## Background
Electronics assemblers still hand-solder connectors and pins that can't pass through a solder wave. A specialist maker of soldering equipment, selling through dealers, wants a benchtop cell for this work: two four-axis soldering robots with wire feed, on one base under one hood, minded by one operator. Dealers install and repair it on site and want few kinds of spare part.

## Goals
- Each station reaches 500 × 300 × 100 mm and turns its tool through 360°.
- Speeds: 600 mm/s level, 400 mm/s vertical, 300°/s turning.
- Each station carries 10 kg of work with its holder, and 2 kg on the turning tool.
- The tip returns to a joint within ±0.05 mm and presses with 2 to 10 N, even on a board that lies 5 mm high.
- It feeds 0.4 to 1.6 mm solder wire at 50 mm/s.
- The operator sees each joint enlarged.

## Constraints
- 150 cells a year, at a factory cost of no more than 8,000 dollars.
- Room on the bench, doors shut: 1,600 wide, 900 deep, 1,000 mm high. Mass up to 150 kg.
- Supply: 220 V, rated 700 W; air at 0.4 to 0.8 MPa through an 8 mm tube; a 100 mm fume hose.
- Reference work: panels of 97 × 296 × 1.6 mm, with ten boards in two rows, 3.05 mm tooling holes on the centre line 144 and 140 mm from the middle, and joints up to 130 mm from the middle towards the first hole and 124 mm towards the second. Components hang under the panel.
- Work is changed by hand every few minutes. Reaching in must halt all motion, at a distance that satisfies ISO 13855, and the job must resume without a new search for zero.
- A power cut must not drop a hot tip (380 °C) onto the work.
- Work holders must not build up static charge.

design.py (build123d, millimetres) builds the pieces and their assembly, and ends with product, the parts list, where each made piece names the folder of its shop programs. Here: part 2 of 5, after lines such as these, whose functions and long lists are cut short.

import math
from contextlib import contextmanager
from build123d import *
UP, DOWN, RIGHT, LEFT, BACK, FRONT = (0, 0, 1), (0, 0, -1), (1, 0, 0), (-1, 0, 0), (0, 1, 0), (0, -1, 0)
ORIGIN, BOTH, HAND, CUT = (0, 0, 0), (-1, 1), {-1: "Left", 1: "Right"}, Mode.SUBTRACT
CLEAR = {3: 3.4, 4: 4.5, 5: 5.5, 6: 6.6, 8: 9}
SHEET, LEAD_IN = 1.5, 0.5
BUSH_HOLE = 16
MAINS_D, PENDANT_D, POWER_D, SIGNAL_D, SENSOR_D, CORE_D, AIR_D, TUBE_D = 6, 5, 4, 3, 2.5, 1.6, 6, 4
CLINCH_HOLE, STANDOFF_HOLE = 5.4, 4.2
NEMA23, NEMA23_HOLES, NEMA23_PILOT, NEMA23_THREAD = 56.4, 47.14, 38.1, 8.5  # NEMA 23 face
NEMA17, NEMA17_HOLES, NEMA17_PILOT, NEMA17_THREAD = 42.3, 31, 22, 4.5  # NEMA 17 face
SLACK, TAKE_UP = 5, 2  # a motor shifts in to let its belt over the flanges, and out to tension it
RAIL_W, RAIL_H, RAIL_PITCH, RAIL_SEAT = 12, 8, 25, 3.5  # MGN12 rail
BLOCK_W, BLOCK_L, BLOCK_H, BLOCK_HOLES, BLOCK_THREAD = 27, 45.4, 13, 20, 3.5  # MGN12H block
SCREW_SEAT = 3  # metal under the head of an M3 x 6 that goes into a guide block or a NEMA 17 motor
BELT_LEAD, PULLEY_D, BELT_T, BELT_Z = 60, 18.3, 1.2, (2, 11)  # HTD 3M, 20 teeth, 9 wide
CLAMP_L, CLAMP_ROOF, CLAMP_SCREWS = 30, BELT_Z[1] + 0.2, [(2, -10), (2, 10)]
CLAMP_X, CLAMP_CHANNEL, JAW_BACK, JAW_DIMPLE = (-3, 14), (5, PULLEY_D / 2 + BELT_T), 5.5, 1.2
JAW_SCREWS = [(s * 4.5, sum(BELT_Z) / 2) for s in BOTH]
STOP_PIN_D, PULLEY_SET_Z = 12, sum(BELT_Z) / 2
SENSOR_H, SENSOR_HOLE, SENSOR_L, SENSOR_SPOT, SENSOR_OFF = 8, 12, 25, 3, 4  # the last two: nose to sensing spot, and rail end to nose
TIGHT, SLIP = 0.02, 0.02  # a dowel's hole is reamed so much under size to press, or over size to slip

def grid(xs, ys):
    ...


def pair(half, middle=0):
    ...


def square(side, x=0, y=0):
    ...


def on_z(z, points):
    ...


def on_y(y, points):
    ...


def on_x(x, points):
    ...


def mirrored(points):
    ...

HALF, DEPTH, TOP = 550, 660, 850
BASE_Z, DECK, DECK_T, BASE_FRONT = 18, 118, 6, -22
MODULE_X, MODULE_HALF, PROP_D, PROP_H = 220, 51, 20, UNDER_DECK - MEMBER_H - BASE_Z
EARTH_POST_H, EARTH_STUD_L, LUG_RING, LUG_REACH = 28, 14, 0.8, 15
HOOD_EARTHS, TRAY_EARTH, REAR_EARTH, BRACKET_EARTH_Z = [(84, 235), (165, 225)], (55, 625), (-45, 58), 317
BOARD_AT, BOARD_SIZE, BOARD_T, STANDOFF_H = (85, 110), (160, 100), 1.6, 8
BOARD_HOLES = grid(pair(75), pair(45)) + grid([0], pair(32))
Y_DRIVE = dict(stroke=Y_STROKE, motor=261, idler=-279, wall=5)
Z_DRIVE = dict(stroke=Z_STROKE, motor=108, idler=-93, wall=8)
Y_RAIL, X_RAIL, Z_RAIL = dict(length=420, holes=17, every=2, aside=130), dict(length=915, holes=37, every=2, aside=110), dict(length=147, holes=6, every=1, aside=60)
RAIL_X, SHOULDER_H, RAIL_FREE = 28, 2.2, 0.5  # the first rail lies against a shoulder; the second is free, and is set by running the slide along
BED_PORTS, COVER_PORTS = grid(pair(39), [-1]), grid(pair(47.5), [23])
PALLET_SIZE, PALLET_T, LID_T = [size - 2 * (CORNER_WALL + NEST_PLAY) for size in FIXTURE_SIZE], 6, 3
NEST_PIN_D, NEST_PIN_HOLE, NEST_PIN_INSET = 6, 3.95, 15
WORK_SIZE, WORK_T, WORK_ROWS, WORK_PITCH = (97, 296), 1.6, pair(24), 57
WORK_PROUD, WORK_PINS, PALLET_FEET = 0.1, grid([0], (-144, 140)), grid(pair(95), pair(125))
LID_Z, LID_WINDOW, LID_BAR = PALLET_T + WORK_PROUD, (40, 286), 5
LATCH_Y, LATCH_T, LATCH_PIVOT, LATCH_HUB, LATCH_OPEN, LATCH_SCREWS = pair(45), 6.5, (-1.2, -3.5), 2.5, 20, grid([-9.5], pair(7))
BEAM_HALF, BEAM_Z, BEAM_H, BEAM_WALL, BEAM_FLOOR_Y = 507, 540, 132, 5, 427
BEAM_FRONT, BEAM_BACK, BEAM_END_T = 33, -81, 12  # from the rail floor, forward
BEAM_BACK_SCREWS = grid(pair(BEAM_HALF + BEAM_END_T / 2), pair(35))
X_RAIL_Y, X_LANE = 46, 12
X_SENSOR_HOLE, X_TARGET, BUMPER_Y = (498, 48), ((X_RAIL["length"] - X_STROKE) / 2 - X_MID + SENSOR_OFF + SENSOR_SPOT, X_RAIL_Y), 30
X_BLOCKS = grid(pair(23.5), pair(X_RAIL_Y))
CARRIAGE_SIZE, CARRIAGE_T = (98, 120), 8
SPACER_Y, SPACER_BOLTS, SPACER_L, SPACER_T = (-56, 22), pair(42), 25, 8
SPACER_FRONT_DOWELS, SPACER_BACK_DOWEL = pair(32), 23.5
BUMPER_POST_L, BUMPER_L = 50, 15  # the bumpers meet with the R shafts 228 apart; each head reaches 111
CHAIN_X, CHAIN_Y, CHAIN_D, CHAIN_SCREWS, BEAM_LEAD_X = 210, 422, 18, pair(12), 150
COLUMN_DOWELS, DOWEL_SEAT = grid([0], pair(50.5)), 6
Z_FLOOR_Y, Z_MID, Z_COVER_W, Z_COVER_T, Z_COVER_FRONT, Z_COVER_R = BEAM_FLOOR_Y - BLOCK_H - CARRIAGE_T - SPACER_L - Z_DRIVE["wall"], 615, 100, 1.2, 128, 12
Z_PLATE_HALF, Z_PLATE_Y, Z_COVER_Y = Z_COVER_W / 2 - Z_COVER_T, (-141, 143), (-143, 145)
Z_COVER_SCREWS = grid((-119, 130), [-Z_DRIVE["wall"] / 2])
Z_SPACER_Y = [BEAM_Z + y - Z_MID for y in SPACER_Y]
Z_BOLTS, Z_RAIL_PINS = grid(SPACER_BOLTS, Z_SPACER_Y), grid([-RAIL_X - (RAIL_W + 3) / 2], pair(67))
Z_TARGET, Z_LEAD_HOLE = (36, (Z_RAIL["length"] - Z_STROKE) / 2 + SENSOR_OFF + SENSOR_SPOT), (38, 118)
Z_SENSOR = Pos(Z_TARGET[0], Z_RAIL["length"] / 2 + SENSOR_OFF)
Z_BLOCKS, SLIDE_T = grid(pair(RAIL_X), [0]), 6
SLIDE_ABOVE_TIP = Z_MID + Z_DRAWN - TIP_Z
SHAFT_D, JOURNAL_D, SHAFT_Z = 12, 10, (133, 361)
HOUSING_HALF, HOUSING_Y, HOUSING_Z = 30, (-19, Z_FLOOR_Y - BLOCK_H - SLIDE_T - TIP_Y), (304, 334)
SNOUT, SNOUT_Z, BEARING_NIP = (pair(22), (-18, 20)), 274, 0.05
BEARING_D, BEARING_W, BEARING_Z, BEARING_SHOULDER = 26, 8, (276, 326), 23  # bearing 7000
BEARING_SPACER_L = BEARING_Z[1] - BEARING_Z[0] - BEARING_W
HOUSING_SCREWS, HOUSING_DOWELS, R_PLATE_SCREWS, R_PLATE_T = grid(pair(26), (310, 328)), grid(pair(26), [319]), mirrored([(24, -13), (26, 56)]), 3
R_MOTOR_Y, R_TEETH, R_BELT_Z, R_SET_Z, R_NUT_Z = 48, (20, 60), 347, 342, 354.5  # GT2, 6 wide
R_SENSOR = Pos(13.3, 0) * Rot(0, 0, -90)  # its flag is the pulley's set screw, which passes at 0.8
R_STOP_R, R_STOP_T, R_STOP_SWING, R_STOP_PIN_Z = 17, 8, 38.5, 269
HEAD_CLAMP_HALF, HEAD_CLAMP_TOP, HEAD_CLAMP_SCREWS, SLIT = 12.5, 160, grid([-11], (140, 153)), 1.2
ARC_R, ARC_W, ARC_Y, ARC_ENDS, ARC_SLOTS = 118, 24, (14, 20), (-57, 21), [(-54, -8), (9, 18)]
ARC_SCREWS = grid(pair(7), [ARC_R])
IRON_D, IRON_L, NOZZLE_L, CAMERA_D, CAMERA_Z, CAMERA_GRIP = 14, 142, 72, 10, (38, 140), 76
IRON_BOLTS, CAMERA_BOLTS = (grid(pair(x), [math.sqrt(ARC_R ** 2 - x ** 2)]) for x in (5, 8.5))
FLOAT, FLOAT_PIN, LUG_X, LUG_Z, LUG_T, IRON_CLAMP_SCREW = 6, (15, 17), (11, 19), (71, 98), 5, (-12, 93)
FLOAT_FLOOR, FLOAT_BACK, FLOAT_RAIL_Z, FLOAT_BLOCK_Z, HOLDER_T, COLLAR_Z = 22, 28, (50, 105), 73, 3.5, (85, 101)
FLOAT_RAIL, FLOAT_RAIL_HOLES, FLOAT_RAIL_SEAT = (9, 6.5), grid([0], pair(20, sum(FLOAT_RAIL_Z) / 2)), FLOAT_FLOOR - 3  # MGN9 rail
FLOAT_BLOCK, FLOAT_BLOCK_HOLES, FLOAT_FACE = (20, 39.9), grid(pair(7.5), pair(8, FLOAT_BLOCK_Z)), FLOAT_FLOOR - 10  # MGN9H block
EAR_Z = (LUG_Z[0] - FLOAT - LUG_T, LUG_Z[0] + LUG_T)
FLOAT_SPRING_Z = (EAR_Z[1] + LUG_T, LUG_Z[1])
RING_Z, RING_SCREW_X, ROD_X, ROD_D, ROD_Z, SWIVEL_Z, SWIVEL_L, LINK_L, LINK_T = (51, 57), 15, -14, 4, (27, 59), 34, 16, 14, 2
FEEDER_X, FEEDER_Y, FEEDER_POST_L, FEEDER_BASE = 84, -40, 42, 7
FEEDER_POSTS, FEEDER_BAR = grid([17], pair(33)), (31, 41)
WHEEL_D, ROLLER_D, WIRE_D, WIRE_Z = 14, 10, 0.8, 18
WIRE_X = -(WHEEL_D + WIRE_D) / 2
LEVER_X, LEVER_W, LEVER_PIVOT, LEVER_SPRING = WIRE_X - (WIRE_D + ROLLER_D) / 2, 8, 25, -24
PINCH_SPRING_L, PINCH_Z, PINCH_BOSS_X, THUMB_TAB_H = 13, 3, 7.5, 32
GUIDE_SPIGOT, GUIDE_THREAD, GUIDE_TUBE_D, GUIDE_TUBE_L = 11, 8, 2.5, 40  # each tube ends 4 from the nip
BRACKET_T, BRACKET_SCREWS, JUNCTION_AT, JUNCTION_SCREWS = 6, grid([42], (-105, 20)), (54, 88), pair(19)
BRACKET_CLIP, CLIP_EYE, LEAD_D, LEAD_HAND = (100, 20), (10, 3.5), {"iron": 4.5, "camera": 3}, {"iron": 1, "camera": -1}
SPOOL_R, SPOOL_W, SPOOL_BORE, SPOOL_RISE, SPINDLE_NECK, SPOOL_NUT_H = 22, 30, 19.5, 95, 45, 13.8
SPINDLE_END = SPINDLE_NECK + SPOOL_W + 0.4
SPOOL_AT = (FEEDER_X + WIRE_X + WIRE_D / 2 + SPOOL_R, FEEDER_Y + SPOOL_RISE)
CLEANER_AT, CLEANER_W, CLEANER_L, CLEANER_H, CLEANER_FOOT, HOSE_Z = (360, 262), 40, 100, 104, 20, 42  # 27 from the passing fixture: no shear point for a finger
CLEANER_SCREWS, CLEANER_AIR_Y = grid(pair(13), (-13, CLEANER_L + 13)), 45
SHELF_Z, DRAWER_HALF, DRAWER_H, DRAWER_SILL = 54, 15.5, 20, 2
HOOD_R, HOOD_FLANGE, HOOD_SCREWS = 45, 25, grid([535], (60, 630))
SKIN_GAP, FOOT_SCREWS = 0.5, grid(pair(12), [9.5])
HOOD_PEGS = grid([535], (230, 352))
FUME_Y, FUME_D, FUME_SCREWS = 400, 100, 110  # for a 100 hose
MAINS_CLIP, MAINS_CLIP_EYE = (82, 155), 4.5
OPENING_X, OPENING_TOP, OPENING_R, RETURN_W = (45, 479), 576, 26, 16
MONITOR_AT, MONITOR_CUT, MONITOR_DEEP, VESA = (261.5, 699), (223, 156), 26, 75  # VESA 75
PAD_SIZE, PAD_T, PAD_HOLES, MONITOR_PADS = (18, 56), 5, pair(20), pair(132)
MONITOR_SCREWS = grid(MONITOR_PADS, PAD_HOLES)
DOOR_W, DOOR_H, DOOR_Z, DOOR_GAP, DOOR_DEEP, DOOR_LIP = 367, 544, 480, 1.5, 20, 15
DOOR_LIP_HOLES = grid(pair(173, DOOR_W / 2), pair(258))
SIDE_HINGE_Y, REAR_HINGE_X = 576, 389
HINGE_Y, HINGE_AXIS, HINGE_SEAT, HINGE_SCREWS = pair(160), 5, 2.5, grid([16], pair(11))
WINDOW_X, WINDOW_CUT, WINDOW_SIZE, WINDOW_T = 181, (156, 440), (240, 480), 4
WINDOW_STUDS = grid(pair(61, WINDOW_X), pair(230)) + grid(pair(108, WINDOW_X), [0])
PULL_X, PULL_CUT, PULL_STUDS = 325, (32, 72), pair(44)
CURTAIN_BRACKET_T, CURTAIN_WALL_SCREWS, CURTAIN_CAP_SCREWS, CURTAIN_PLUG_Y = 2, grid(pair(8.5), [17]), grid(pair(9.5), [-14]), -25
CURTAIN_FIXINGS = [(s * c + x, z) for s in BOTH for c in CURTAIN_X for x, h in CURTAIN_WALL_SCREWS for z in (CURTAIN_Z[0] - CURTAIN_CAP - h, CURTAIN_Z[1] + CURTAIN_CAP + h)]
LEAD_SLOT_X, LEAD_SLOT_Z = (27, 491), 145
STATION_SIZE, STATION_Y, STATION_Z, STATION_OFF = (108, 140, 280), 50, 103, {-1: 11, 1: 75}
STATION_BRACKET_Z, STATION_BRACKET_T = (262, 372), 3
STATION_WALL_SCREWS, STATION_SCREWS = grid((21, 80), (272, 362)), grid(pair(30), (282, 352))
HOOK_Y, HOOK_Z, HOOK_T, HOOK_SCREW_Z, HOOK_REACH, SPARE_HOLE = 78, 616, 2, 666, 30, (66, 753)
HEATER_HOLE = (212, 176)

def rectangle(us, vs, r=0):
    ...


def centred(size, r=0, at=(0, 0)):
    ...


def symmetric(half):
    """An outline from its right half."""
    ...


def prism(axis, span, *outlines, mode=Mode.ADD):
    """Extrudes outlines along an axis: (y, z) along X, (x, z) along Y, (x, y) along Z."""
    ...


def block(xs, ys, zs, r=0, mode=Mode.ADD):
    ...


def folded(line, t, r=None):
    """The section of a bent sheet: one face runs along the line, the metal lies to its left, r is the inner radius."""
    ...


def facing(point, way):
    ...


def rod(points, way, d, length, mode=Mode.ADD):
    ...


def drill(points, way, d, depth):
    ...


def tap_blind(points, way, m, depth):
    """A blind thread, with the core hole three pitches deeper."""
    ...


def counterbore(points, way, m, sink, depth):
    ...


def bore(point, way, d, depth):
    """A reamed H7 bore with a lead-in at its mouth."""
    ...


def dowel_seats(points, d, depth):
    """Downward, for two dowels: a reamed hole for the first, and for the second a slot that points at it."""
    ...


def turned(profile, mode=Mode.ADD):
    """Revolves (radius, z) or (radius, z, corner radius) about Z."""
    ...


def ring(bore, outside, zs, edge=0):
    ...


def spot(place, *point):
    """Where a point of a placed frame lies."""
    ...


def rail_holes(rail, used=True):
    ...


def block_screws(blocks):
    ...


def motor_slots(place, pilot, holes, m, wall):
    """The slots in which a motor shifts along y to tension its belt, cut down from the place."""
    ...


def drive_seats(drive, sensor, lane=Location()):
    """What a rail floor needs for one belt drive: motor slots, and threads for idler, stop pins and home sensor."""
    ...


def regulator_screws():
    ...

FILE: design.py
def make_beam_back_cover():
    with BuildPart() as part:
        block(pair(BEAM_HALF + BEAM_END_T), pair(BEAM_H / 2), (-SHEET, 0), 2)
        drill(on_z(0, BEAM_BACK_SCREWS), DOWN, CLEAR[4], SHEET)
    return part.part


def make_x_carriage():
    """Fits either station: it has holes for the belt clamp, the home target and the bumper on both sides"""
    clamps = [(y, s * (X_LANE + x)) for s in BOTH for x, y in CLAMP_SCREWS]
    (x, y), (tip, root) = (size / 2 for size in CARRIAGE_SIZE), (X_TARGET[0] + 5.5, X_TARGET[1] - 6)
    with BuildPart() as part:
        prism("Z", (0, CARRIAGE_T), symmetric([(x, -y, 2), (x, root, 4.5), (tip, root, 3), (tip, y, 3)]))
        counterbore(on_z(CARRIAGE_T, block_screws(X_BLOCKS) + clamps), DOWN, 3, CARRIAGE_T - SCREW_SEAT, CARRIAGE_T)
        drill(on_z(0, grid(SPACER_BOLTS, SPACER_Y) + mirrored([X_TARGET])), UP, 4, CARRIAGE_T)
        dowel_seats([(-s * SPACER_BACK_DOWEL, v, CARRIAGE_T) for s, v in zip(BOTH, SPACER_Y)], 4 + SLIP, CARRIAGE_T)
        for s in BOTH:
            tap_blind([(s * x, BUMPER_Y, CARRIAGE_T / 2)], (-s, 0, 0), 4, 7)
    return part.part


def make_carriage_spacer():
    """On the bench one dowel is pressed into the Z plate and one clocks it in a slot; a third finds the X carriage"""
    with BuildPart() as part:
        block(pair(48), pair(SPACER_T / 2), (0, SPACER_L))
        drill(on_z(0, grid(SPACER_BOLTS, [0])), UP, CLEAR[4], SPACER_L)
        drill(on_z(SPACER_L, grid(SPACER_FRONT_DOWELS, [0])), DOWN, 4 - TIGHT, DOWEL_SEAT + 1)
        drill([(SPACER_BACK_DOWEL, 0, 0)], UP, 4 - TIGHT, DOWEL_SEAT + 1)
    return part.part


# ================================================================ made pieces: Z and R
def make_z_plate():
    wall = Z_DRIVE["wall"]
    with BuildPart() as part:
        block(pair(Z_PLATE_HALF), Z_PLATE_Y, (-wall, 0), 2)
        drive_seats(Z_DRIVE, Z_SENSOR)
        drill(on_z(0, grid(pair(RAIL_X), rail_holes(Z_RAIL))), DOWN, 3, wall)
        counterbore(on_z(0, Z_BOLTS), DOWN, 4, 4.5, wall)
        for y in Z_SPACER_Y:
            dowel_seats(on_z(0, grid(SPACER_FRONT_DOWELS, [y])), 4 - TIGHT, wall)
        drill(on_z(0, Z_RAIL_PINS), DOWN, 3 - TIGHT, wall)
        drill(on_z(0, mirrored(BRACKET_SCREWS)), DOWN, 4, wall)
        drill(on_z(0, mirrored([Z_LEAD_HOLE])), DOWN, 12, wall)
        for s in BOTH:
            tap_blind(on_x(s * Z_PLATE_HALF, Z_COVER_SCREWS), (-s, 0, 0), 3, 8)
    return part.part


def make_z_slide():
    """With an ear for the home sensor's target"""
    (x, y), flanks = Z_TARGET, symmetric([(HOUSING_HALF + 1, HOUSING_Z[0] - SLIDE_ABOVE_TIP, 2), (HOUSING_HALF + 1, -35, 8), (43, -20, 3)])
    with BuildPart() as part:
        prism("Z", (0, SLIDE_T), [*flanks[:3], (43, y + 7, 4), (x - 7, y + 7, 4), (x - 7, 20, 5), (-43, 20, 3), *flanks[3:]])
        counterbore(on_z(SLIDE_T, block_screws(Z_BLOCKS) + CLAMP_SCREWS), DOWN, 3, SLIDE_T - SCREW_SEAT, SLIDE_T)
        drill(on_z(0, [Z_TARGET]), UP, 4, SLIDE_T)
        drill([(x, z - SLIDE_ABOVE_TIP, 0) for x, z in HOUSING_SCREWS], UP, CLEAR[4], SLIDE_T)
        drill([(x, z - SLIDE_ABOVE_TIP, 0) for x, z in HOUSING_DOWELS], UP, 4 + SLIP, SLIDE_T)
    return part.part


def make_z_cover():
    half, back = Z_COVER_W / 2, -Z_DRIVE["wall"] + 0.3
    with BuildPart() as part:
        prism("Y", Z_COVER_Y, folded([(half, back), (half, Z_COVER_FRONT), (-half, Z_COVER_FRONT), (-half, back)], Z_COVER_T, Z_COVER_R))
        drill(on_x(half, Z_COVER_SCREWS), LEFT, CLEAR[3], Z_COVER_W)
    return part.part


def make_z_cover_top():
    with BuildPart() as part:
        prism("Y", (Z_COVER_Y[1] - Z_COVER_T, Z_COVER_Y[1]), symmetric([(Z_PLATE_HALF, -Z_DRIVE["wall"] + 0.3), (Z_PLATE_HALF, Z_COVER_FRONT - Z_COVER_T, Z_COVER_R)]))
    return part.part


def make_r_housing():
    """Both bearings sit in one H7 bore, on a shoulder, and stand just proud of it; the R motor hangs between the two legs"""
    (front, back), top, gap, root = HOUSING_Y, HOUSING_Z[1] - BEARING_NIP, NEMA17 / 2 + 0.6, R_MOTOR_Y - SLACK - 21.5
    with BuildPart() as part:
        prism("Z", (HOUSING_Z[0], top), symmetric([(HOUSING_HALF, front, 1), (HOUSING_HALF, back), (gap, back), (gap, root, 5.5)]))
        prism("Z", (SNOUT_Z, HOUSING_Z[0]), rectangle(*SNOUT, 6))
        bore((0, 0, top), DOWN, BEARING_D, top - BEARING_Z[0])
        bore((0, 0, SNOUT_Z), UP, BEARING_SHOULDER, BEARING_Z[0] - SNOUT_Z)
        drill([spot(R_SENSOR, 0, SENSOR_HOLE, top)], DOWN, CLEAR[3], 3)
        tap_blind(on_z(top, R_PLATE_SCREWS), DOWN, 3, 7)
        tap_blind(on_z(SNOUT_Z, grid(pair(R_STOP_R), [0])), UP, 3, 7.5)
        tap_blind(on_y(back, HOUSING_SCREWS), FRONT, 4, 8)
        drill(on_y(back, HOUSING_DOWELS), FRONT, 4 - TIGHT, DOWEL_SEAT + 1)
    return part.part


def make_r_stop_ring():
    """A lost-motion stop: the shaft's pin takes it along by its tooth, until its slots end at the two shoulder screws"""
    top, sweep = SNOUT_Z - 0.1, R_STOP_SWING - 0.5
    with BuildPart() as part:
        ring(0, 2 * R_STOP_R + 10, (top - R_STOP_T, top))
        ring(0, BEARING_SHOULDER - 0.2, (top, top + 1.5))
        with BuildSketch(Plane.XY.offset(top - R_STOP_T)) as sketch:
            Circle(9.8)
            with Locations((0, SHAFT_D / 2 + 0.5)):
                Rectangle(5, 5, align=(Align.CENTER, Align.MIN), mode=CUT)
            fillet(sketch.vertices().group_by(Axis.Y)[-1], 1.6)
            for middle in (0, 180):
                SlotArc(Edge.make_circle(R_STOP_R, start_angle=middle - sweep, end_angle=middle + sweep), 4.3)
        extrude(amount=R_STOP_T + 1.5, mode=CUT)
    return part.part


def make_r_motor_plate():
    """Carries the motor and holds down the bearings' outer rings"""
    with BuildPart() as part:
        block(pair(HOUSING_HALF + 1), (HOUSING_Y[0], HOUSING_Y[1] - 0.3), (-R_PLATE_T, 0), 2)
        motor_slots(Pos(0, R_MOTOR_Y), NEMA17_PILOT, NEMA17_HOLES, 3, R_PLATE_T)
        drill([ORIGIN], DOWN, BEARING_SHOULDER, R_PLATE_T)
        drill(on_z(0, R_PLATE_SCREWS), DOWN, CLEAR[3], R_PLATE_T)
        drill([spot(R_SENSOR, 0, SENSOR_HOLE)], DOWN, 3, R_PLATE_T)
    return part.part


def make_r_shaft():
    """Hard-chromed bar with a journal for two 7000 bearings, a hole for the stop's pin, a seat for the pulley's set screw, and M10 x 1 at the top."""
    (low, high), r, j = SHAFT_Z, SHAFT_D / 2, JOURNAL_D / 2
    with BuildPart() as part:
        turned([(0, low), (r - 0.5, low), (r, low + 0.5), (r, BEARING_Z[0]), (j, BEARING_Z[0]), (j, high - 0.7), (j - 0.7, high), (0, high)])
        block((-r, 0.5 - j), pair(r), pair(3, R_SET_Z), mode=CUT)
        drill([(-r, 0, R_STOP_PIN_Z)], RIGHT, 3 - TIGHT, 6.5)
    return part.part


def make_inner_spacer(stock=0):
    """Ground to one length with the outer spacer, so that the nut gives the matched bearings their preload"""
    with BuildPart() as part:
        ring(10.2, 14, (-stock, BEARING_SPACER_L + stock), 0.3 + stock)
    return part.part


def make_outer_spacer(stock=0):
    with BuildPart() as part:
        ring(22, BEARING_D - 0.2, (-stock, BEARING_SPACER_L + stock), 0.3 + stock)
    return part.part


# ================================================================ made pieces: head
def make_shaft_clamp():
    half = HEAD_CLAMP_HALF
    with BuildPart() as part:
        block(pair(half), (-16, ARC_Y[0]), (SHAFT_Z[0], HEAD_CLAMP_TOP))
        block(pair(half), (8, ARC_Y[0]), (ARC_R - ARC_W / 2, SHAFT_Z[0]))
        bore((0, 0, HEAD_CLAMP_TOP), DOWN, SHAFT_D, HEAD_CLAMP_TOP - SHAFT_Z[0])
        drill(on_x(half, HEAD_CLAMP_SCREWS), LEFT, 4, 2 * half)
        counterbore(on_x(half, HEAD_CLAMP_SCREWS), LEFT, 4, 4, half)
        drill(on_y(8, ARC_SCREWS), BACK, CLEAR[4], 6)
        block(pair(SLIT / 2), (-16, 0), (SHAFT_Z[0], HEAD_CLAMP_TOP), mode=CUT)
    return part.part


def make_arc_bracket():
    """Centred on the tip, so that iron and camera tilt without leaving it."""
    with BuildPart() as part:
        with BuildSketch(Plane.XZ.offset(-ARC_Y[1])) as sketch:
            Circle(ARC_R + ARC_W / 2)
            Circle(ARC_R - ARC_W / 2, mode=CUT)
            Polygon((0, 0), *[spot(Rot(0, 0, -a), 0, 2 * ARC_R)[:2] for a in reversed(ARC_ENDS)], align=None, mode=Mode.INTERSECT)
            fillet(sketch.vertices(), 2)
            for start, end in ARC_SLOTS:
                SlotArc(Edge.make_circle(ARC_R, start_angle=90 - end, end_angle=90 - start), CLEAR[4], mode=CUT)
        extrude(amount=ARC_Y[1] - ARC_Y[0])
        drill(on_y(ARC_Y[0], ARC_SCREWS), BACK, 4, ARC_Y[1] - ARC_Y[0])
    return part.part


def make_iron_bracket():
    """Carries the ball slide on which the iron floats; two lugs at its side hold the spring's pin, and the lower one is both stops."""
    (near, far), (low, high), top = LUG_X, FLOAT_RAIL_Z, ARC_R + 8
    crown = [(far, high + 1), (near, top), (-near, top)]
    with BuildPart() as part:
        prism("Y", (FLOAT_FLOOR, FLOAT_BACK), [(-near, low), (near, low), (far, LUG_Z[0] - 3), *crown])
        prism("Y", (ARC_Y[1], FLOAT_FLOOR), [(-near, high + 0.5), (near, high + 0.5, 5.5), (near, LUG_Z[1]), (far, LUG_Z[1]), *crown])
        for z in LUG_Z:
            block(LUG_X, (FLOAT_FACE + 0.5, FLOAT_FLOOR), (z, z + LUG_T))
        drill([(*FLOAT_PIN, LUG_Z[0])], UP, 3 - TIGHT, LUG_Z[1] + LUG_T - LUG_Z[0])
        drill(on_y(FLOAT_FLOOR, FLOAT_RAIL_HOLES), BACK, 3, FLOAT_BACK - FLOAT_FLOOR)
        drill(on_y(ARC_Y[1], IRON_BOLTS), BACK, CLEAR[4], FLOAT_BACK - ARC_Y[1])
    return part.part


def make_iron_holder():
    """A slit collar on a plate for the slide's block; its two ears straddle the bracket's lower lug, clear of the pin."""
    (near, far), (low, high), seat = LUG_X, COLLAR_Z, FLOAT_SPRING_Z[0]
    with BuildPart() as part:
        prism("Y", (FLOAT_FACE - HOLDER_T, FLOAT_FACE), [(-near, EAR_Z[0]), (far, EAR_Z[0]), (far, seat), (near, seat), (near, low), (-near, low)])
        block(pair(near), (-17, FLOAT_FACE), COLLAR_Z)
        for z in EAR_Z:
            block(LUG_X, (FLOAT_FACE, FLOAT_FLOOR - 1), (z, z + LUG_T))
        bore((0, 0, high), DOWN, IRON_D, high - low)
        drill([(*FLOAT_PIN, seat)], DOWN, 3.5, seat - EAR_Z[0])
        drill(on_y(FLOAT_FACE, FLOAT_BLOCK_HOLES), FRONT, CLEAR[3], HOLDER_T)
        drill(on_x(near, [IRON_CLAMP_SCREW]), LEFT, 3, 2 * near)
        counterbore(on_x(near, [IRON_CLAMP_SCREW]), LEFT, 3, 3, near)
        block(pair(SLIT / 2), (-17, 0), COLLAR_Z, mode=CUT)
    return part.part


def make_float_spring():
    with BuildPart() as part:
        ring(3.6, 4.6, (0, FLOAT_SPRING_Z[1] - FLOAT_SPRING_Z[0]))
    return part.part

def make_nozzle_ring():
    middle = sum(RING_Z) / 2
    half = [(-20, 4.5, 2), (-6, 10, 6), (7, 10, 6), (10, 4.5, 2), (19.5, 4.5, 1)]
    with BuildPart() as part:
        prism("Z", RING_Z, half + [(x, -y, r) for x, y, r in reversed(half)])
        bore((0, 0, RING_Z[1]), DOWN, IRON_D, 6)
        drill([(ROD_X, 0, RING_Z[0])], UP, ROD_D + 0.1, 6)
        drill([(-20, 0, middle)], RIGHT, 3, 20 + ROD_X)
        drill([(RING_SCREW_X, -4.5, middle)], BACK, 3, 9)
        drill([(RING_SCREW_X, -4.5, middle)], BACK, CLEAR[3], 4.5)
        block((0, 20), pair(SLIT / 2), RING_Z, mode=CUT)
    return part.part


def make_nozzle_rod():
    with BuildPart() as part:
        ring(0, ROD_D, ROD_Z, 0.3)
    return part.part


def make_swivel_post():
    """The link is screwed to one end; a set screw in the other locks what passes through."""
    with BuildPart() as part:
        ring(3, 8, pair(SWIVEL_L / 2), 0.3)
        drill([(0, -4, 0)], BACK, ROD_D + 0.1, 8)
    return part.part


def make_nozzle_link():
    with BuildPart() as part:
        block((-4, LINK_L + 4), pair(4), (0, LINK_T), 4)
        drill(on_z(0, grid((0, LINK_L), [0])), UP, CLEAR[3], LINK_T)
    return part.part


def make_camera_holder():
    with BuildPart() as part:
        prism("Y", (8, ARC_Y[0]), symmetric([(9, CAMERA_GRIP - 6), (9, 100, 5), (14, 106, 2), (14, ARC_R + ARC_W / 2, 2)]))
        block(pair(9), (-10, 8), pair(6, CAMERA_GRIP))
        bore((0, 0, CAMERA_GRIP + 6), DOWN, CAMERA_D, 12)
        drill([(0, -10, CAMERA_GRIP)], BACK, 4, 10)
        drill(on_y(8, CAMERA_BOLTS), BACK, CLEAR[4], 6)
    return part.part


# ================================================================ made pieces: wire feeder
def make_feeder_bracket():
    """The right one; the left one is the same plate turned over."""
    top = BRACKET_T / 2
    with BuildPart() as part:
        prism("Z", pair(top), [(35, -125, 3), (112, -125, 5), (112, 70, 10), (70, 115, 10), (46, 115, 3), (46, 40, 3), (35, 32, 3), (35, -46, 2), (50, -46, 2), (50, -60, 2), (35, -60, 2)])
        drill(on_z(top, BRACKET_SCREWS), DOWN, CLEAR[4], BRACKET_T)
        drill([(FEEDER_X + x, FEEDER_Y + y, top) for x, y in FEEDER_POSTS] + [(JUNCTION_AT[0], JUNCTION_AT[1] + y, top) for y in JUNCTION_SCREWS], DOWN, 4, BRACKET_T)
        drill(on_z(top, [BRACKET_CLIP]), DOWN, 4, BRACKET_T)
        drill(on_z(top, [SPOOL_AT]), DOWN, CLEAR[5], BRACKET_T)
    return part.part


def make_feeder_post():
    with BuildPart() as part:
        ring(CLEAR[4], 10, (0, FEEDER_POST_L), 0.3)
    return part.part


def make_feeder_body():
    near, far = FEEDER_BAR
    with BuildPart() as part:
        block((-32.5, 25), pair(far), (0, FEEDER_BASE), 3)
        block((-20, 6), (near, far), (FEEDER_BASE, 24))
        prism("Z", (FEEDER_BASE, 24), [(-20, -far), (PINCH_BOSS_X, -far), (PINCH_BOSS_X, -19, 1), (-3, -19, 1), (-3, -near, 3.5), (-20, -near)])
        drill([ORIGIN], UP, NEMA17_PILOT + 0.2, FEEDER_BASE)
        counterbore(on_z(FEEDER_BASE, square(NEMA17_HOLES)), DOWN, 3, FEEDER_BASE - SCREW_SEAT, FEEDER_BASE)
        drill(on_z(0, FEEDER_POSTS), UP, CLEAR[4], FEEDER_BASE)
        drill([(LEVER_X, LEVER_PIVOT, 0)], UP, 3, FEEDER_BASE)
        drill([(PINCH_BOSS_X, LEVER_SPRING, FEEDER_BASE + PINCH_Z)], LEFT, CLEAR[3], PINCH_BOSS_X + 3)
        for s in BOTH:
            drill([(WIRE_X, s * far, WIRE_Z)], (0, -s, 0), 6, 12)
    return part.part


def make_pinch_lever():
    """A thumb tab stands 15 proud of the body's bars. Its short end meets a bar when it is open for the thickest wire."""
    end = FEEDER_BAR[0] - 0.2
    with BuildPart() as part:
        block(pair(LEVER_W / 2), (-29, end), (0, LEVER_W))
        prism("X", (-LEVER_W / 2, 0), [(-29, 0), (end, 0), (end, LEVER_W), (-15, LEVER_W, 5.5), (-15, THUMB_TAB_H, 4), (-29, THUMB_TAB_H, 4)])
        drill([(0, LEVER_PIVOT, 0)], UP, 4.05, LEVER_W)
        drill([ORIGIN], UP, 3, LEVER_W)
        drill([(-LEVER_W / 2, LEVER_SPRING, PINCH_Z)], RIGHT, 3.9, LEVER_W)
    return part.part


def make_pinch_spring():
    with BuildPart() as part:
        ring(3.6, 5, (0, PINCH_SPRING_L))
    return part.part


def make_feed_wheel():
    """Knurled on its rim, with a set screw on the motor shaft's flat."""
    r = WHEEL_D / 2
    with BuildPart() as part:
        turned([(2.5, 8), (6, 8), (6, WIRE_Z - 2.5), (r, WIRE_Z - 2.5), (r, WIRE_Z + 2.5), (2.5, WIRE_Z + 2.5)])
        drill([(6, 0, 12)], LEFT, 3, 6)
    return part.part


def make_wire_guide():
    """Screws into the feeder's bar with M6; the guide tube is glued into its bore."""
    r = (GUIDE_TUBE_D + 0.1) / 2
    with BuildPart() as part:
        turned([(r, -13), (2, -13), (2, -10), (2.4, -10), (3, -9.4), (3, -2), (2.3, -2), (2.3, 0), (5, 0), (5, 5.5), (4.5, 6), (3.5, 6), (3.5, GUIDE_SPIGOT), (r, GUIDE_SPIGOT)])
        tap_blind([(0, 0, GUIDE_SPIGOT)], DOWN, 4, GUIDE_THREAD)
    return part.part


def make_spool_spindle():
    """The knurled nut is tightened on the journal's end, and leaves the spool 0.4 of play."""
    end, neck, r = SPINDLE_END, SPINDLE_NECK, (SPOOL_BORE - 0.5) / 2
    with BuildPart() as part:
        turned([(0, 0), (11.5, 0), (12, 0.5), (12, neck), (r, neck), (r, end - 0.5), (r - 0.5, end), (2.3, end), (2.3, end + 2), (3, end + 2), (3, end + 11.4), (2.4, end + 12), (0, end + 12)])
        tap_blind([ORIGIN], UP, 5, 11)
    return part.part


# ================================================================ made pieces: tip cleaner and board
def make_dross_box():
    foot, length, height = CLEANER_FOOT, CLEANER_L, CLEANER_H
    with BuildPart() as part:
        prism("X", pair(CLEANER_W / 2), folded([(length + foot, SHEET), (length, SHEET), (length, height), (0, height), (0, SHEET), (-foot, SHEET)], SHEET))
        block(pair(9), (-10, 45), (height - 18, height), 4, CUT)
        prism("Y", (length - SHEET, length), rectangle(pair(DRAWER_HALF + 0.5), (SHELF_Z + DRAWER_SILL, SHELF_Z + DRAWER_SILL + DRAWER_H + 1.5), 0.5), mode=CUT)
        drill([(0, 0, HOSE_Z)], BACK, 10.2, SHEET)
        drill(on_z(0, CLEANER_SCREWS), UP, CLEAR[4], SHEET)
    return part.part


def make_dross_box_side():
    with BuildPart() as part:
        prism("X", pair(SHEET / 2), [(SHEET, 0.3), (CLEANER_L - SHEET, 0.3), (CLEANER_L - SHEET, CLEANER_H - SHEET, SHEET), (SHEET, CLEANER_H - SHEET, SHEET)])
    return part.part


def make_dross_shelf():
    """Carries the drawer, and shields the air tube under it"""
    with BuildPart() as part:
        block(pair(CLEANER_W / 2 - SHEET), (SHEET, CLEANER_L - SHEET), (SHELF_Z - SHEET, SHELF_Z))
    return part.part


def make_dross_drawer():
    """Is lifted over the sill by its tab and drawn out to the rear"""
    top, ends = SHELF_Z + DRAWER_H, (SHEET + 1, CLEANER_L - SHEET - 1)
    with BuildPart() as part:
        block(pair(DRAWER_HALF), ends, (SHELF_Z, top))
        block(pair(DRAWER_HALF), (ends[0], CLEANER_L + 10), (top - 4, top))
        block(pair(DRAWER_HALF - 2), (ends[0] + 2, ends[1] - 2), (SHELF_Z + 2, top), 6, CUT)
    return part.part


def make_motion_board():
    with BuildPart() as part:
        prism("Z", (0, BOARD_T), centred(BOARD_SIZE))
        drill(on_z(0, BOARD_HOLES), UP, 3.2, BOARD_T)
    return part.part


# ================================================================ made pieces: hood
def rear_door_spots(points):
    """(x, z) on the hood's back of points given from a door's hinge line and middle."""
    return mirrored([(REAR_HINGE_X - u, DOOR_Z + v) for u, v in points])


def side_door_spots(points):
    return [(SIDE_HINGE_Y - u, DOOR_Z + v) for u, v in points]


DOOR_HINGE_SCREWS = [(x, at + y) for at in HINGE_Y for x, y in HINGE_SCREWS]
FRAME_HINGE_SCREWS = [(-x, y) for x, y in DOOR_HINGE_SCREWS]


def make_hood_skin():
    """Front, roof and back in one sheet, rolled at the two top edges."""
    front, back = (0, SHEET), (DEPTH - SHEET, DEPTH)
    with BuildPart() as part:
        prism("X", pair(HALF), folded([(DEPTH, DECK + SKIN_GAP), (DEPTH, TOP), (0, TOP), (0, DECK + SKIN_GAP)], SHEET, HOOD_R - SHEET))
        for s in BOTH:
            prism("Y", front, rectangle([s * x for x in OPENING_X], (0, OPENING_TOP), OPENING_R), centred(MONITOR_CUT, 1, (s * MONITOR_AT[0], MONITOR_AT[1])),
                  *[centred((13, 18), 6.5, (s * x, LEAD_SLOT_Z)) for x in LEAD_SLOT_X], mode=CUT)
            prism("Y", back, centred((DOOR_W, DOOR_H), 1, (s * (REAR_HINGE_X - DOOR_W / 2), DOOR_Z)), mode=CUT)
        drill(on_y(0, CURTAIN_FIXINGS), BACK, CLINCH_HOLE, SHEET)
        drill([(0, FUME_Y, TOP)], DOWN, FUME_D - 3, SHEET)
        drill(on_z(TOP, square(FUME_SCREWS, 0, FUME_Y)), DOWN, CLINCH_HOLE, SHEET)
        drill(on_y(DEPTH, mirrored([(MODULE_X + x, DECK + Y_DRIVE["wall"] + z) for x, z in COVER_PORTS])), FRONT, 9, SHEET)  # for the Y covers' rear screws
        drill(on_y(DEPTH, rear_door_spots(FRAME_HINGE_SCREWS) + regulator_screws()), FRONT, CLINCH_HOLE, SHEET)
    return part.part


def hood_side(side):
    wall, r = (HALF - SHEET, HALF), HOOD_R - SHEET
    with BuildPart() as part:
        prism("Y", (SHEET, DEPTH - SHEET), folded([(HALF - HOOD_FLANGE, DECK), (HALF, DECK), (HALF, DOOR_Z)], SHEET))
        prism("X", wall, [(SHEET, DOOR_Z), (DEPTH - SHEET, DOOR_Z), (DEPTH - SHEET, TOP - SHEET, r), (SHEET, TOP - SHEET, r)])
        prism("X", wall, centred((DOOR_W, DOOR_H), 1, (SIDE_HINGE_Y - DOOR_W / 2, DOOR_Z)), mode=CUT)
        drill(on_x(HALF, side_door_spots(FRAME_HINGE_SCREWS) + [(HOOK_Y, HOOK_SCREW_Z)]), LEFT, CLINCH_HOLE, SHEET)
        drill(on_x(HALF, STATION_WALL_SCREWS), LEFT, CLEAR[4], SHEET)
        drill(on_x(HALF, [SPARE_HOLE]), LEFT, 2.5, SHEET)
        drill(on_x(HALF, HOOD_EARTHS + [MAINS_CLIP]), LEFT, 4, SHEET)
        drill(on_x(HALF, [HEATER_HOLE]), LEFT, BUSH_HOLE, SHEET)
        drill(on_z(DECK, HOOD_SCREWS), UP, 6, SHEET)
        drill(on_z(DECK, HOOD_PEGS), UP, 10, SHEET)
        if side < 0:
            mirror(about=Plane.YZ, mode=Mode.REPLACE)
    return part.part


def make_left_hood_side():
    return hood_side(-1)


def make_right_hood_side():
    return hood_side(1)


def make_post_return():
    """Welded behind the edge of a post; a brake can't fold it inside the opening"""
    with BuildPart() as part:
        block(pair(SHEET / 2), (SHEET, RETURN_W), (DECK + SKIN_GAP, OPENING_TOP - OPENING_R))
    return part.part


def make_post_foot():
    """Welded into the centre post and screwed down, so that the light curtains stay in line"""
    with BuildPart() as part:
        block(pair(OPENING_X[0] - SHEET - 0.3), (SHEET, RETURN_W + SHEET), (DECK, DECK + PAD_T))
        drill(on_z(DECK, FOOT_SCREWS), UP, 6, PAD_T)
    return part.part


def make_weld_pad():
    """Gives monitors and door switches their threads inside the hood"""
    with BuildPart() as part:
        prism("Z", (-PAD_T, 0), centred(PAD_SIZE, 3))
        drill(on_z(0, grid([0], PAD_HOLES)), DOWN, 4, PAD_T)
    return part.part


def make_door():
    """A pan with four flanges, each turned in as a lip, and relieved corners; x runs from the hinge line, z outward."""
    xs, ys, between, relief = (DOOR_GAP, DOOR_W - DOOR_GAP), pair(DOOR_H / 2 - DOOR_GAP), DOOR_W / 2 - DOOR_GAP - DOOR_LIP, 2 * SHEET + 0.5
    upright, level = (folded([(high - DOOR_LIP, -DOOR_DEEP), (high, -DOOR_DEEP), (high, 0), (low, 0), (low, -DOOR_DEEP), (low + DOOR_LIP, -DOOR_DEEP)], SHEET) for low, high in (xs, ys))
    with BuildPart() as part:
        prism("Y", ys, upright)
        for y in ys:
            block(pair(between, DOOR_W / 2), pair(relief, y), (-SHEET, 0), mode=CUT)
        prism("X", pair(between - SHEET, DOOR_W / 2), level)
        drill(on_z(-DOOR_DEEP, DOOR_LIP_HOLES), UP, CLEAR[4], SHEET)
        prism("Z", (-SHEET, 0), centred(WINDOW_CUT, 15, (WINDOW_X, 0)), centred(PULL_CUT, 2, (PULL_X, 0)), mode=CUT)
        drill(on_z(0, WINDOW_STUDS), DOWN, 4, SHEET)
        drill(on_z(0, grid([PULL_X], PULL_STUDS)), DOWN, CLEAR[4], SHEET)
        drill(on_z(0, DOOR_HINGE_SCREWS), DOWN, CLINCH_HOLE, SHEET)
    return part.part


def make_window():
    with BuildPart() as part:
        prism("Z", (-WINDOW_T, 0), centred(WINDOW_SIZE, 22, (WINDOW_X, 0)))
        drill(on_z(0, WINDOW_STUDS), DOWN, 5.2, WINDOW_T)
    return part.part


def make_monitor_bracket():
    """A hat behind the fascia, with the VESA 75 holes"""
    with BuildPart() as part:
        prism("Z", pair(48), folded([(-142, PAD_T), (-118, PAD_T), (-118, MONITOR_DEEP), (118, MONITOR_DEEP), (118, PAD_T), (142, PAD_T)], SHEET))
        drill(on_y(PAD_T, MONITOR_SCREWS) + on_y(MONITOR_DEEP, square(VESA)), BACK, CLEAR[4], SHEET)
    return part.part


def make_curtain_bracket():
    t = CURTAIN_BRACKET_T
    with BuildPart() as part:
        prism("X", pair(14), folded([(-37, 0), (0, 0), (0, 25)], t))
        drill(on_y(0, CURTAIN_WALL_SCREWS), FRONT, CLEAR[4], t)
        prism("Y", (-t, 0), centred((4, 8), 2, (0, 17)), mode=CUT)
        drill(on_z(0, CURTAIN_CAP_SCREWS), UP, CLEAR[3], t)
        drill([(0, CURTAIN_PLUG_Y, 0)], UP, 15, t)
    return part.part


def station_bracket(side):
    """An angle along the hood's side and behind the temperature controller; x runs outward from the hood."""
    t, (width, deep, _) = STATION_BRACKET_T, STATION_SIZE
    back, reach = STATION_Y + deep + t, STATION_OFF[side] + width + (12 if side < 0 else 0)
    with BuildPart() as part:
        prism("Z", STATION_BRACKET_Z, folded([(reach, back), (0, back), (0, 2)], t))
        fillet(part.edges().filter_by(Axis.X).group_by(Axis.Y)[0] + part.edges().filter_by(Axis.Y).group_by(Axis.X)[-1], 6)
        drill(on_x(0, STATION_WALL_SCREWS), RIGHT, CLEAR[4], t)
        drill([(STATION_OFF[side] + width / 2 + x, back, z) for x, z in STATION_SCREWS], FRONT, CLEAR[4], t)
        drill([(STATION_OFF[side] + width / 2, back, BRACKET_EARTH_Z)], FRONT, 4, t)
        if side < 0:
            mirror(about=Plane.YZ, mode=Mode.REPLACE)
    return part.part


def make_left_controller_bracket():
    return station_bracket(-1)


def make_right_controller_bracket():
    return station_bracket(1)


def make_nut_plate():
    with BuildPart() as part:
        prism("X", pair(PAD_T / 2), rectangle((11, 90), STATION_BRACKET_Z, 3))
        drill(on_x(PAD_T / 2, STATION_WALL_SCREWS), LEFT, 4, PAD_T)
    return part.part


def make_pendant_hook():
    """y is up from the hook's underside, z outward from the hood."""
    with BuildPart() as part:
        prism("X", pair(13), folded([(12, HOOK_REACH), (0, HOOK_REACH), (0, 0), (HOOK_SCREW_Z - HOOK_Z + 8, 0)], HOOK_T))
        fillet(part.edges().filter_by(Axis.Z).group_by(Axis.Y)[-1], 4)
        drill([(0, HOOK_SCREW_Z - HOOK_Z, 0)], UP, CLEAR[4], HOOK_T)
    return part.part


# ================================================================ standard parts
def hexagon(across):
    return [(across / math.sqrt(3) * math.cos(k * math.pi / 3), across / math.sqrt(3) * math.sin(k * math.pi / 3)) for k in range(6)]


def shank(m, length):
    return [(0, -length), (0.38 * m, -length), (m / 2, 0.12 * m - length)]


def make_cap_screw(m, length):
    head, key = {3: (5.5, 2.5), 4: (7, 3), 5: (8.5, 4), 6: (10, 5)}[m]
    with BuildPart() as part:
        turned(shank(m, length) + [(m / 2, 0), (head / 2, 0), (head / 2, 0.9 * m), (0.45 * head, m), (0, m)])
        prism("Z", (0.45 * m, m), hexagon(key), mode=CUT)
    return part.part


def make_button_screw(m, length):
    with BuildPart() as part:
        turned(shank(m, length) + [(m / 2, 0), (0.95 * m, 0), (0.95 * m, 0.1 * m), (0.7 * m, 0.4 * m), (0.42 * m, 0.55 * m), (0, 0.55 * m)])
        prism("Z", (0.2 * m, m), hexagon((m + 1) / 2), mode=CUT)
    return part.part


def make_flat_screw(m, length):
    with BuildPart() as part:
        turned(shank(m, length) + [(m / 2, -0.62 * m), (1.12 * m, 0), (0, 0)])
        prism("Z", (-0.44 * m, 0), hexagon((m + 1) / 2), mode=CUT)
    return part.part


def make_set_screw(m, length):
    with BuildPart() as part:
        turned(shank(m, length) + [(m / 2, 0), (0, 0)])
        prism("Z", (-m / 2, 0), hexagon(m / 2), mode=CUT)
    return part.part


def make_cone_screw():
    """ISO 4027 M3 x 8; the origin is the apex of its cone."""
    with BuildPart() as part:
        turned([(0, 0.4), (0.4, 0.4), (1.5, 1.5), (1.5, 8.4), (0, 8.4)])
        prism("Z", (6.9, 8.4), hexagon(1.5), mode=CUT)
    return part.part


def make_square_nut():
    with BuildPart() as part:
        block(pair(2.75), pair(2.75), (0, 1.8))
        drill([ORIGIN], UP, 3, 1.8)
    return part.part


def make_bumper_post():
    with BuildPart() as part:
        prism("Z", (0, BUMPER_POST_L), hexagon(7))
        rod([ORIGIN], DOWN, 4, 6)
        drill([(0, 0, BUMPER_POST_L)], DOWN, 4, 8)
    return part.part


def make_nest_pin():
    r = NEST_PIN_D / 2 - 0.02
    with BuildPart() as part:
        turned([(0, -8), (1.6, -8), (2, -7.2), (2, 0), (r, 0), (r, 2), (1, 8.5), (0, 8.5)])
    return part.part


def make_nut(m, across, height):
    with BuildPart() as part:
        prism("Z", (0, height), hexagon(across))
        drill([ORIGIN], UP, m, height)
    return part.part


def make_dome_nut():
    with BuildPart() as part:
        prism("Z", (0, 3.2), hexagon(7))
        turned([(0, 3.2), (3.3, 3.2), (3.3, 8, 3), (0, 8)])
        drill([ORIGIN], UP, 4, 4.8)
    return part.part


def make_round(*steps):
    """A standard part of rings, each (bore, outside, from, to)."""
    with BuildPart() as part:
        for bore, outside, low, high in steps:
            ring(bore, outside, (low, high))
    return part.part


def make_dowel(d, length):
    with BuildPart() as part:
        ring(0, d, (0, length), d / 10)
    return part.part


# ================================================================ bought: guides and drives
def rail_section(play=0):
    x = RAIL_W / 2 + play
    return symmetric([(x, 0), (x, 4.5), (x - 1, 5.5), (x, 6.5), (x, RAIL_H + play)])


def make_rail(rail):
    holes = on_z(RAIL_H, grid([0], rail_holes(rail, used=False)))
    with BuildPart() as part:
        prism("Y", pair(rail["length"] / 2), rail_section())
        drill(holes, DOWN, 3.5, RAIL_H)
        drill(holes, DOWN, 6, RAIL_H - RAIL_SEAT)
    return part.part


def make_guide_block():
    with BuildPart() as part:
        block(pair(BLOCK_W / 2), pair(16.2), (3, BLOCK_H))
        block(pair(BLOCK_W / 2 - 0.5), pair(BLOCK_L / 2), (3, BLOCK_H - 0.5))  # end caps with wipers
        prism("Y", pair(BLOCK_L), rail_section(0.04), mode=CUT)
        drill(on_z(BLOCK_H, square(BLOCK_HOLES)), DOWN, 3, BLOCK_THREAD)
    return part.part


def float_rail_section(play=0):
    x, y = FLOAT_RAIL[0] / 2 + play, FLOAT_FLOOR
    return symmetric([(x, y), (x, y - 3.7), (x - 0.8, y - 4.5), (x, y - 5.3), (x, y - FLOAT_RAIL[1] - play)])


def make_float_rail():
    face = FLOAT_FLOOR - FLOAT_RAIL[1]
    holes = on_y(face, FLOAT_RAIL_HOLES + [(0, sum(FLOAT_RAIL_Z) / 2)])
    with BuildPart() as part:
        prism("Z", FLOAT_RAIL_Z, float_rail_section())
        drill(holes, BACK, 3.5, FLOAT_RAIL[1])
        drill(holes, BACK, 6, FLOAT_RAIL_SEAT - face)
    return part.part


def make_float_block():
    x, z = (size / 2 for size in FLOAT_BLOCK)
    with BuildPart() as part:
        block(pair(x), (FLOAT_FACE, FLOAT_FLOOR - 2), pair(15, FLOAT_BLOCK_Z))
        block(pair(x - 0.3), (FLOAT_FACE + 0.3, FLOAT_FLOOR - 2), pair(z, FLOAT_BLOCK_Z))  # end caps with wipers
        prism("Z", FLOAT_RAIL_Z, float_rail_section(0.02), mode=CUT)
        drill(on_y(FLOAT_FACE, FLOAT_BLOCK_HOLES), BACK, 3, 3)
    return part.part


def make_belt_jaw():
    """Nine HTD 3M grooves, and two dimples in its back for the screws' cones."""
    face = PULLEY_D / 2
    with BuildPart() as part:
        block((JAW_BACK, face), pair(CLAMP_L / 2 - 0.5), BELT_Z)
        drill(on_z(BELT_Z[0], grid([face - 0.4], range(-12, 13, 3))), UP, 1.75, BLOCK_H)
        with Locations(*[facing(p, RIGHT) for p in on_x(JAW_BACK, JAW_SCREWS)]):
            Cone(JAW_DIMPLE, 0, JAW_DIMPLE, align=(Align.CENTER, Align.CENTER, Align.MIN), mode=CUT)
    return part.part


def chamfered(side, corner):
    a, b = side / 2, side / 2 - corner
    return symmetric([(b, -a), (a, -b), (a, b), (b, a)])


def stepper(side, length, pilot, holes, m, deep, shaft, rotor):
    """Flange, laminations and rear cap round the rotor's room, with the lead's socket toward -y; the face is z = 0."""
    prism("Z", (-9, 0), chamfered(side, 3.5))
    prism("Z", (9 - length, -9), chamfered(side, 7))
    prism("Z", (-length, 9 - length), chamfered(side, 3.5))
    rod([ORIGIN], UP, pilot, 1.6)
    block(pair(8), (-side / 2 - 5, -side / 2), (1 - length, 8 - length))
    drill(on_z(0, square(holes)), DOWN, m, deep)
    drill([(0, 0, 2)], DOWN, shaft + 0.1, length - 1)
    drill([(0, 0, -9.9)], DOWN, rotor + 0.4, length - 19.8)


def make_axis_motor():
    with BuildPart() as part:
        stepper(NEMA23, 56, NEMA23_PILOT, NEMA23_HOLES, 4, NEMA23_THREAD, 8, 32)
    return part.part


def make_brake_motor():
    with BuildPart() as part:
        stepper(NEMA23, 56, NEMA23_PILOT, NEMA23_HOLES, 4, NEMA23_THREAD, 8, 32)
        ring(0, 54, (-90, -56), 1)
    return part.part


def make_small_motor():
    with BuildPart() as part:
        stepper(NEMA17, 40, NEMA17_PILOT, NEMA17_HOLES, 3, NEMA17_THREAD, 5, 22)
    return part.part


def make_rotor(length, shaft, rotor, out):
    """Its shaft has a flat toward +x."""
    with BuildPart() as part:
        ring(0, shaft, (3.5 - length, out), 0.3)
        ring(0, rotor, (10 - length, -10))
        block((shaft / 2 - 0.5, shaft), pair(shaft), (2, out), mode=CUT)
    return part.part


def toothed_rim(d, teeth, zs, groove, flange):
    """A timing pulley's rim between two flanges."""
    ring(0, d, zs)
    with Locations((0, 0, sum(zs) / 2)), PolarLocations(d / 2 - groove / 6, teeth, 180 / teeth):
        Cylinder(groove / 2, zs[1] - zs[0], mode=CUT)
    ring(0, flange, (zs[0] - 0.8, zs[0]))
    ring(0, flange, (zs[1], zs[1] + 0.8))


def make_drive_pulley():
    with BuildPart() as part:
        toothed_rim(PULLEY_D, 20, (1.8, 11.2), 1.8, 22)
        drill([ORIGIN], UP, 8, 12)
        drill([(10, 0, PULLEY_SET_Z)], LEFT, 4, 10)
    return part.part


def make_idler_wheel():
    with BuildPart() as part:
        toothed_rim(PULLEY_D, 20, (1.8, 11.2), 1.8, 22)
        drill([ORIGIN], UP, 9.1, 12)
    return part.part


def gt2_d(teeth):
    return round(2 * teeth / math.pi - 0.5, 1)


def make_r_motor_pulley():
    with BuildPart() as part:
        toothed_rim(gt2_d(R_TEETH[0]), R_TEETH[0], (R_BELT_Z - 0.5, R_BELT_Z + 6.7), 1.1, 16)
        ring(0, 14, (R_SET_Z - 3.5, R_BELT_Z - 1))
        drill([(0, 0, R_NUT_Z)], DOWN, 5, 20)
        drill([(7, 0, R_SET_Z)], LEFT, 3, 7)
    return part.part


def make_r_shaft_pulley():
    with BuildPart() as part:
        toothed_rim(gt2_d(R_TEETH[1]), R_TEETH[1], (R_BELT_Z - 0.5, R_BELT_Z + 6.7), 1.1, 42)
        ring(0, 20, (R_SET_Z - 3.5, R_BELT_Z - 1))
        ring(0, 14, (HOUSING_Z[1], R_SET_Z))
        drill([(0, 0, R_NUT_Z)], DOWN, JOURNAL_D, 21)
        drill([(-10, 0, R_SET_Z)], RIGHT, 4, 10)
    return part.part


def make_belt(first, second, span, zs, t):
    """The back of a toothed belt round two wheels, from the origin along y; its teeth are left out"""
    lean = math.asin((first - second) / 2 / span)
    with BuildPart() as part:
        with BuildSketch(Plane.XY.offset(zs[0])):
            for more, mode in ((t, Mode.ADD), (0, CUT)):
                a, b = first / 2 + more, second / 2 + more
                p, q = (a * math.cos(lean), a * math.sin(lean)), (b * math.cos(lean), span + b * math.sin(lean))
                with BuildLine():
                    ThreePointArc((-p[0], p[1]), (0, -a), p)
                    Line(p, q)
                    ThreePointArc(q, (0, span + b), (-q[0], q[1]))
                    Line((-q[0], q[1]), (-p[0], p[1]))
                make_face(mode=mode)
        extrude(amount=zs[1] - zs[0])
    return part.part


def make_axis_belt(drive):
    return make_belt(PULLEY_D, PULLEY_D, drive["motor"] - drive["idler"], BELT_Z, BELT_T)


def make_home_sensor():
    """Its nose is y = 0; one kind senses upward, the other toward -y."""
    with BuildPart() as part:
        block(pair(4), (0, SENSOR_L), (0, SENSOR_H), 1)
        drill([(0, SENSOR_HOLE, 0)], UP, 3.2, SENSOR_H)
    return part.part


def make_wire_sensor():
    """Sits on the inlet guide's spigot, with a set screw."""
    with BuildPart() as part:
        block(pair(7.5), pair(6), (6, 18), 1)
        drill([ORIGIN], UP, 4, 18)
        drill([ORIGIN], UP, 7.05, GUIDE_SPIGOT + 0.5)
        drill([(7.5, 0, 9)], LEFT, 3, 7.5)
    return part.part


def make_cable_clip(d, z=CLIP_EYE[1]):
    """The lead runs through its eye along x."""
    y = CLIP_EYE[0]
    with BuildPart() as part:
        block(pair(4.5), (-5, y), (0, 2))
        rod([(-4.5, y, z)], RIGHT, d + 2.2, 9)
        drill([(-4.5, y, z)], RIGHT, d, 9)
        drill([ORIGIN], UP, CLEAR[4], 2)
    return part.part


def make_cable_tie():
    width, length, band = LEAD_D["iron"], LEAD_D["iron"] + TUBE_D, pair(3.6 / 2)
    with BuildPart() as part:
        prism("Z", band, centred((width + 2, length + 2), width / 2 + 1))
        block((width / 2, width / 2 + 4.5), pair(2.5), pair(3))
        prism("Z", band, centred((width, length), width / 2), mode=CUT)
    return part.part


def make_earth_lug():
    with BuildPart() as part:
        block((-5, 5), (-5, 5), (0, LUG_RING), 5)
        block((3, 12), pair(2), (0, LUG_RING))
        rod([(8, 0, 2)], RIGHT, 3.6, LUG_REACH - 8)
        drill([ORIGIN], UP, 5.3, LUG_RING)
    return part.part


def make_chain_socket():
    with BuildPart() as part:
        block(pair(20), pair(13), (0, 24), 2)
        counterbore(on_z(24, grid(CHAIN_SCREWS, [0])), DOWN, 4, 16.5, 24)
    return part.part


def make_head_junction():
    with BuildPart() as part:
        block(pair(16), pair(13), (0, 55), 2)
        block(pair(8), pair(24), (0, 5), 3)
        drill(on_z(0, grid([0], JUNCTION_SCREWS)), UP, CLEAR[4], 5)
    return part.part


# ================================================================ bought: tools on the head, work and cleaner
def make_soldering_iron():
    r = IRON_D / 2
    with BuildPart() as part:
        turned([(0, 48), (r - 1, 48), (r, 49), (r, IRON_L - 3), (r - 2, IRON_L), (0, IRON_L)])
    return part.part

def make_iron_tip():
    """Sleeve nut, heater sleeve and plated tip."""
    with BuildPart() as part:
        turned([(0, 0), (0.5, 0), (1.3, 6), (3.2, 11), (3.2, 15), (4, 16), (4, 29), (6.5, 31), (6.5, 44), (5.5, 45), (5.5, 48), (0, 48)])
    return part.part


def make_wire_nozzle():
    r = ROD_D / 2
    with BuildPart() as part:
        turned([(0.6, 6), (1, 6), (1, 16), (r, 19), (r, 56), (3.2, 57), (3.2, 62), (2.4, 63), (2.4, 65), (3.2, 66), (3.2, NOZZLE_L), (0.6, NOZZLE_L)])
    return part.part


def make_camera():
    (low, high), r = CAMERA_Z, CAMERA_D / 2 - 0.02
    with BuildPart() as part:
        turned([(0, low + 2), (3.5, low + 2), (3.5, low), (r, low), (r, high - 14), (4, high - 12), (4, high), (0, high)])
    return part.part


def make_solder_spool():
    with BuildPart() as part:
        turned([(SPOOL_BORE / 2, 0), (26, 0), (26, 2), (SPOOL_R, 2), (SPOOL_R, SPOOL_W - 2), (26, SPOOL_W - 2), (26, SPOOL_W), (SPOOL_BORE / 2, SPOOL_W)])
    return part.part


def make_solder_wire():
    """The last turn on the spool, and the length that runs down through the feeder."""
    r = SPOOL_R + WIRE_D / 2
    with BuildPart() as part:
        with BuildSketch(Plane.XZ), Locations((-r, 0)):
            Circle(WIRE_D / 2)
        revolve(axis=Axis(ORIGIN, DOWN), revolution_arc=330)
        rod([(-r, 0, 0)], FRONT, WIRE_D, SPOOL_RISE + FEEDER_BAR[1] + GUIDE_SPIGOT)
    return part.part


def make_circuit_panel():
    """The work: two rows of five boards, each with a row of pins to be soldered."""
    with BuildPart() as part:
        prism("Z", (-WORK_T, 0), centred(WORK_SIZE, 5))
        drill(on_z(0, WORK_PINS), DOWN, 3.05, WORK_T)
        prism("Z", (-WORK_T, 0), *[centred((30, 3), 0, (x, (k - 1.5) * WORK_PITCH)) for x in WORK_ROWS for k in range(4)], mode=CUT)
        prism("Z", (0, 0.8), *[centred((1.6, 1.6), 0, (x - 15, k * WORK_PITCH + y)) for x in WORK_ROWS for k in range(-2, 3) for y in (-15, -7, 1, 9)])
    return part.part


def make_latch_base():
    """x runs outward from the pallet's edge, z up from its underside. A torsion spring on the pin shuts the hook; the slot's floor stops its tail."""
    (x, z), swing = LATCH_PIVOT, math.radians(LATCH_OPEN)
    with BuildPart() as part:
        block((-15, 2.5), pair(11), (-LATCH_T, 0), 1)
        block((x - LATCH_HUB / math.cos(swing) - (LATCH_T + z) * math.tan(swing), 3), pair(4.1), (-LATCH_T, 0), mode=CUT)
        rod([(x, -5, z)], BACK, 2, 10)
        drill(on_z(0, LATCH_SCREWS), DOWN, CLEAR[3], LATCH_T)
    return part.part


def make_pallet_latch():
    """Pressing its tail rocks the hook off the lid; going on, the lid pushes it aside by its slope."""
    (x, z), top = LATCH_PIVOT, LID_Z + LID_T + 0.05
    tail = x - LATCH_HUB
    with BuildPart() as part:
        prism("Y", pair(4), [(tail, -13, 1), (tail + 3, -13, 1), (3, -3, 3), (3, top + 4, 1), (0.5, top + 4), (-2.5, top + 0.4), (-2.5, top), (0, top), (0, -1), (tail, -1, 1.5)])
        drill([(x, -4, z)], BACK, 2.1, 8)
    return part.part


def make_hose_fitting():
    with BuildPart() as part:
        prism("Y", (-7, 0), hexagon(14))
        rod([ORIGIN], BACK, 10, 9)
        drill([(0, -7, 0)], BACK, 4, 16)
        drill([(0, 9, 0)], FRONT, 6, 8)  # push-in socket for the tube
    return part.part
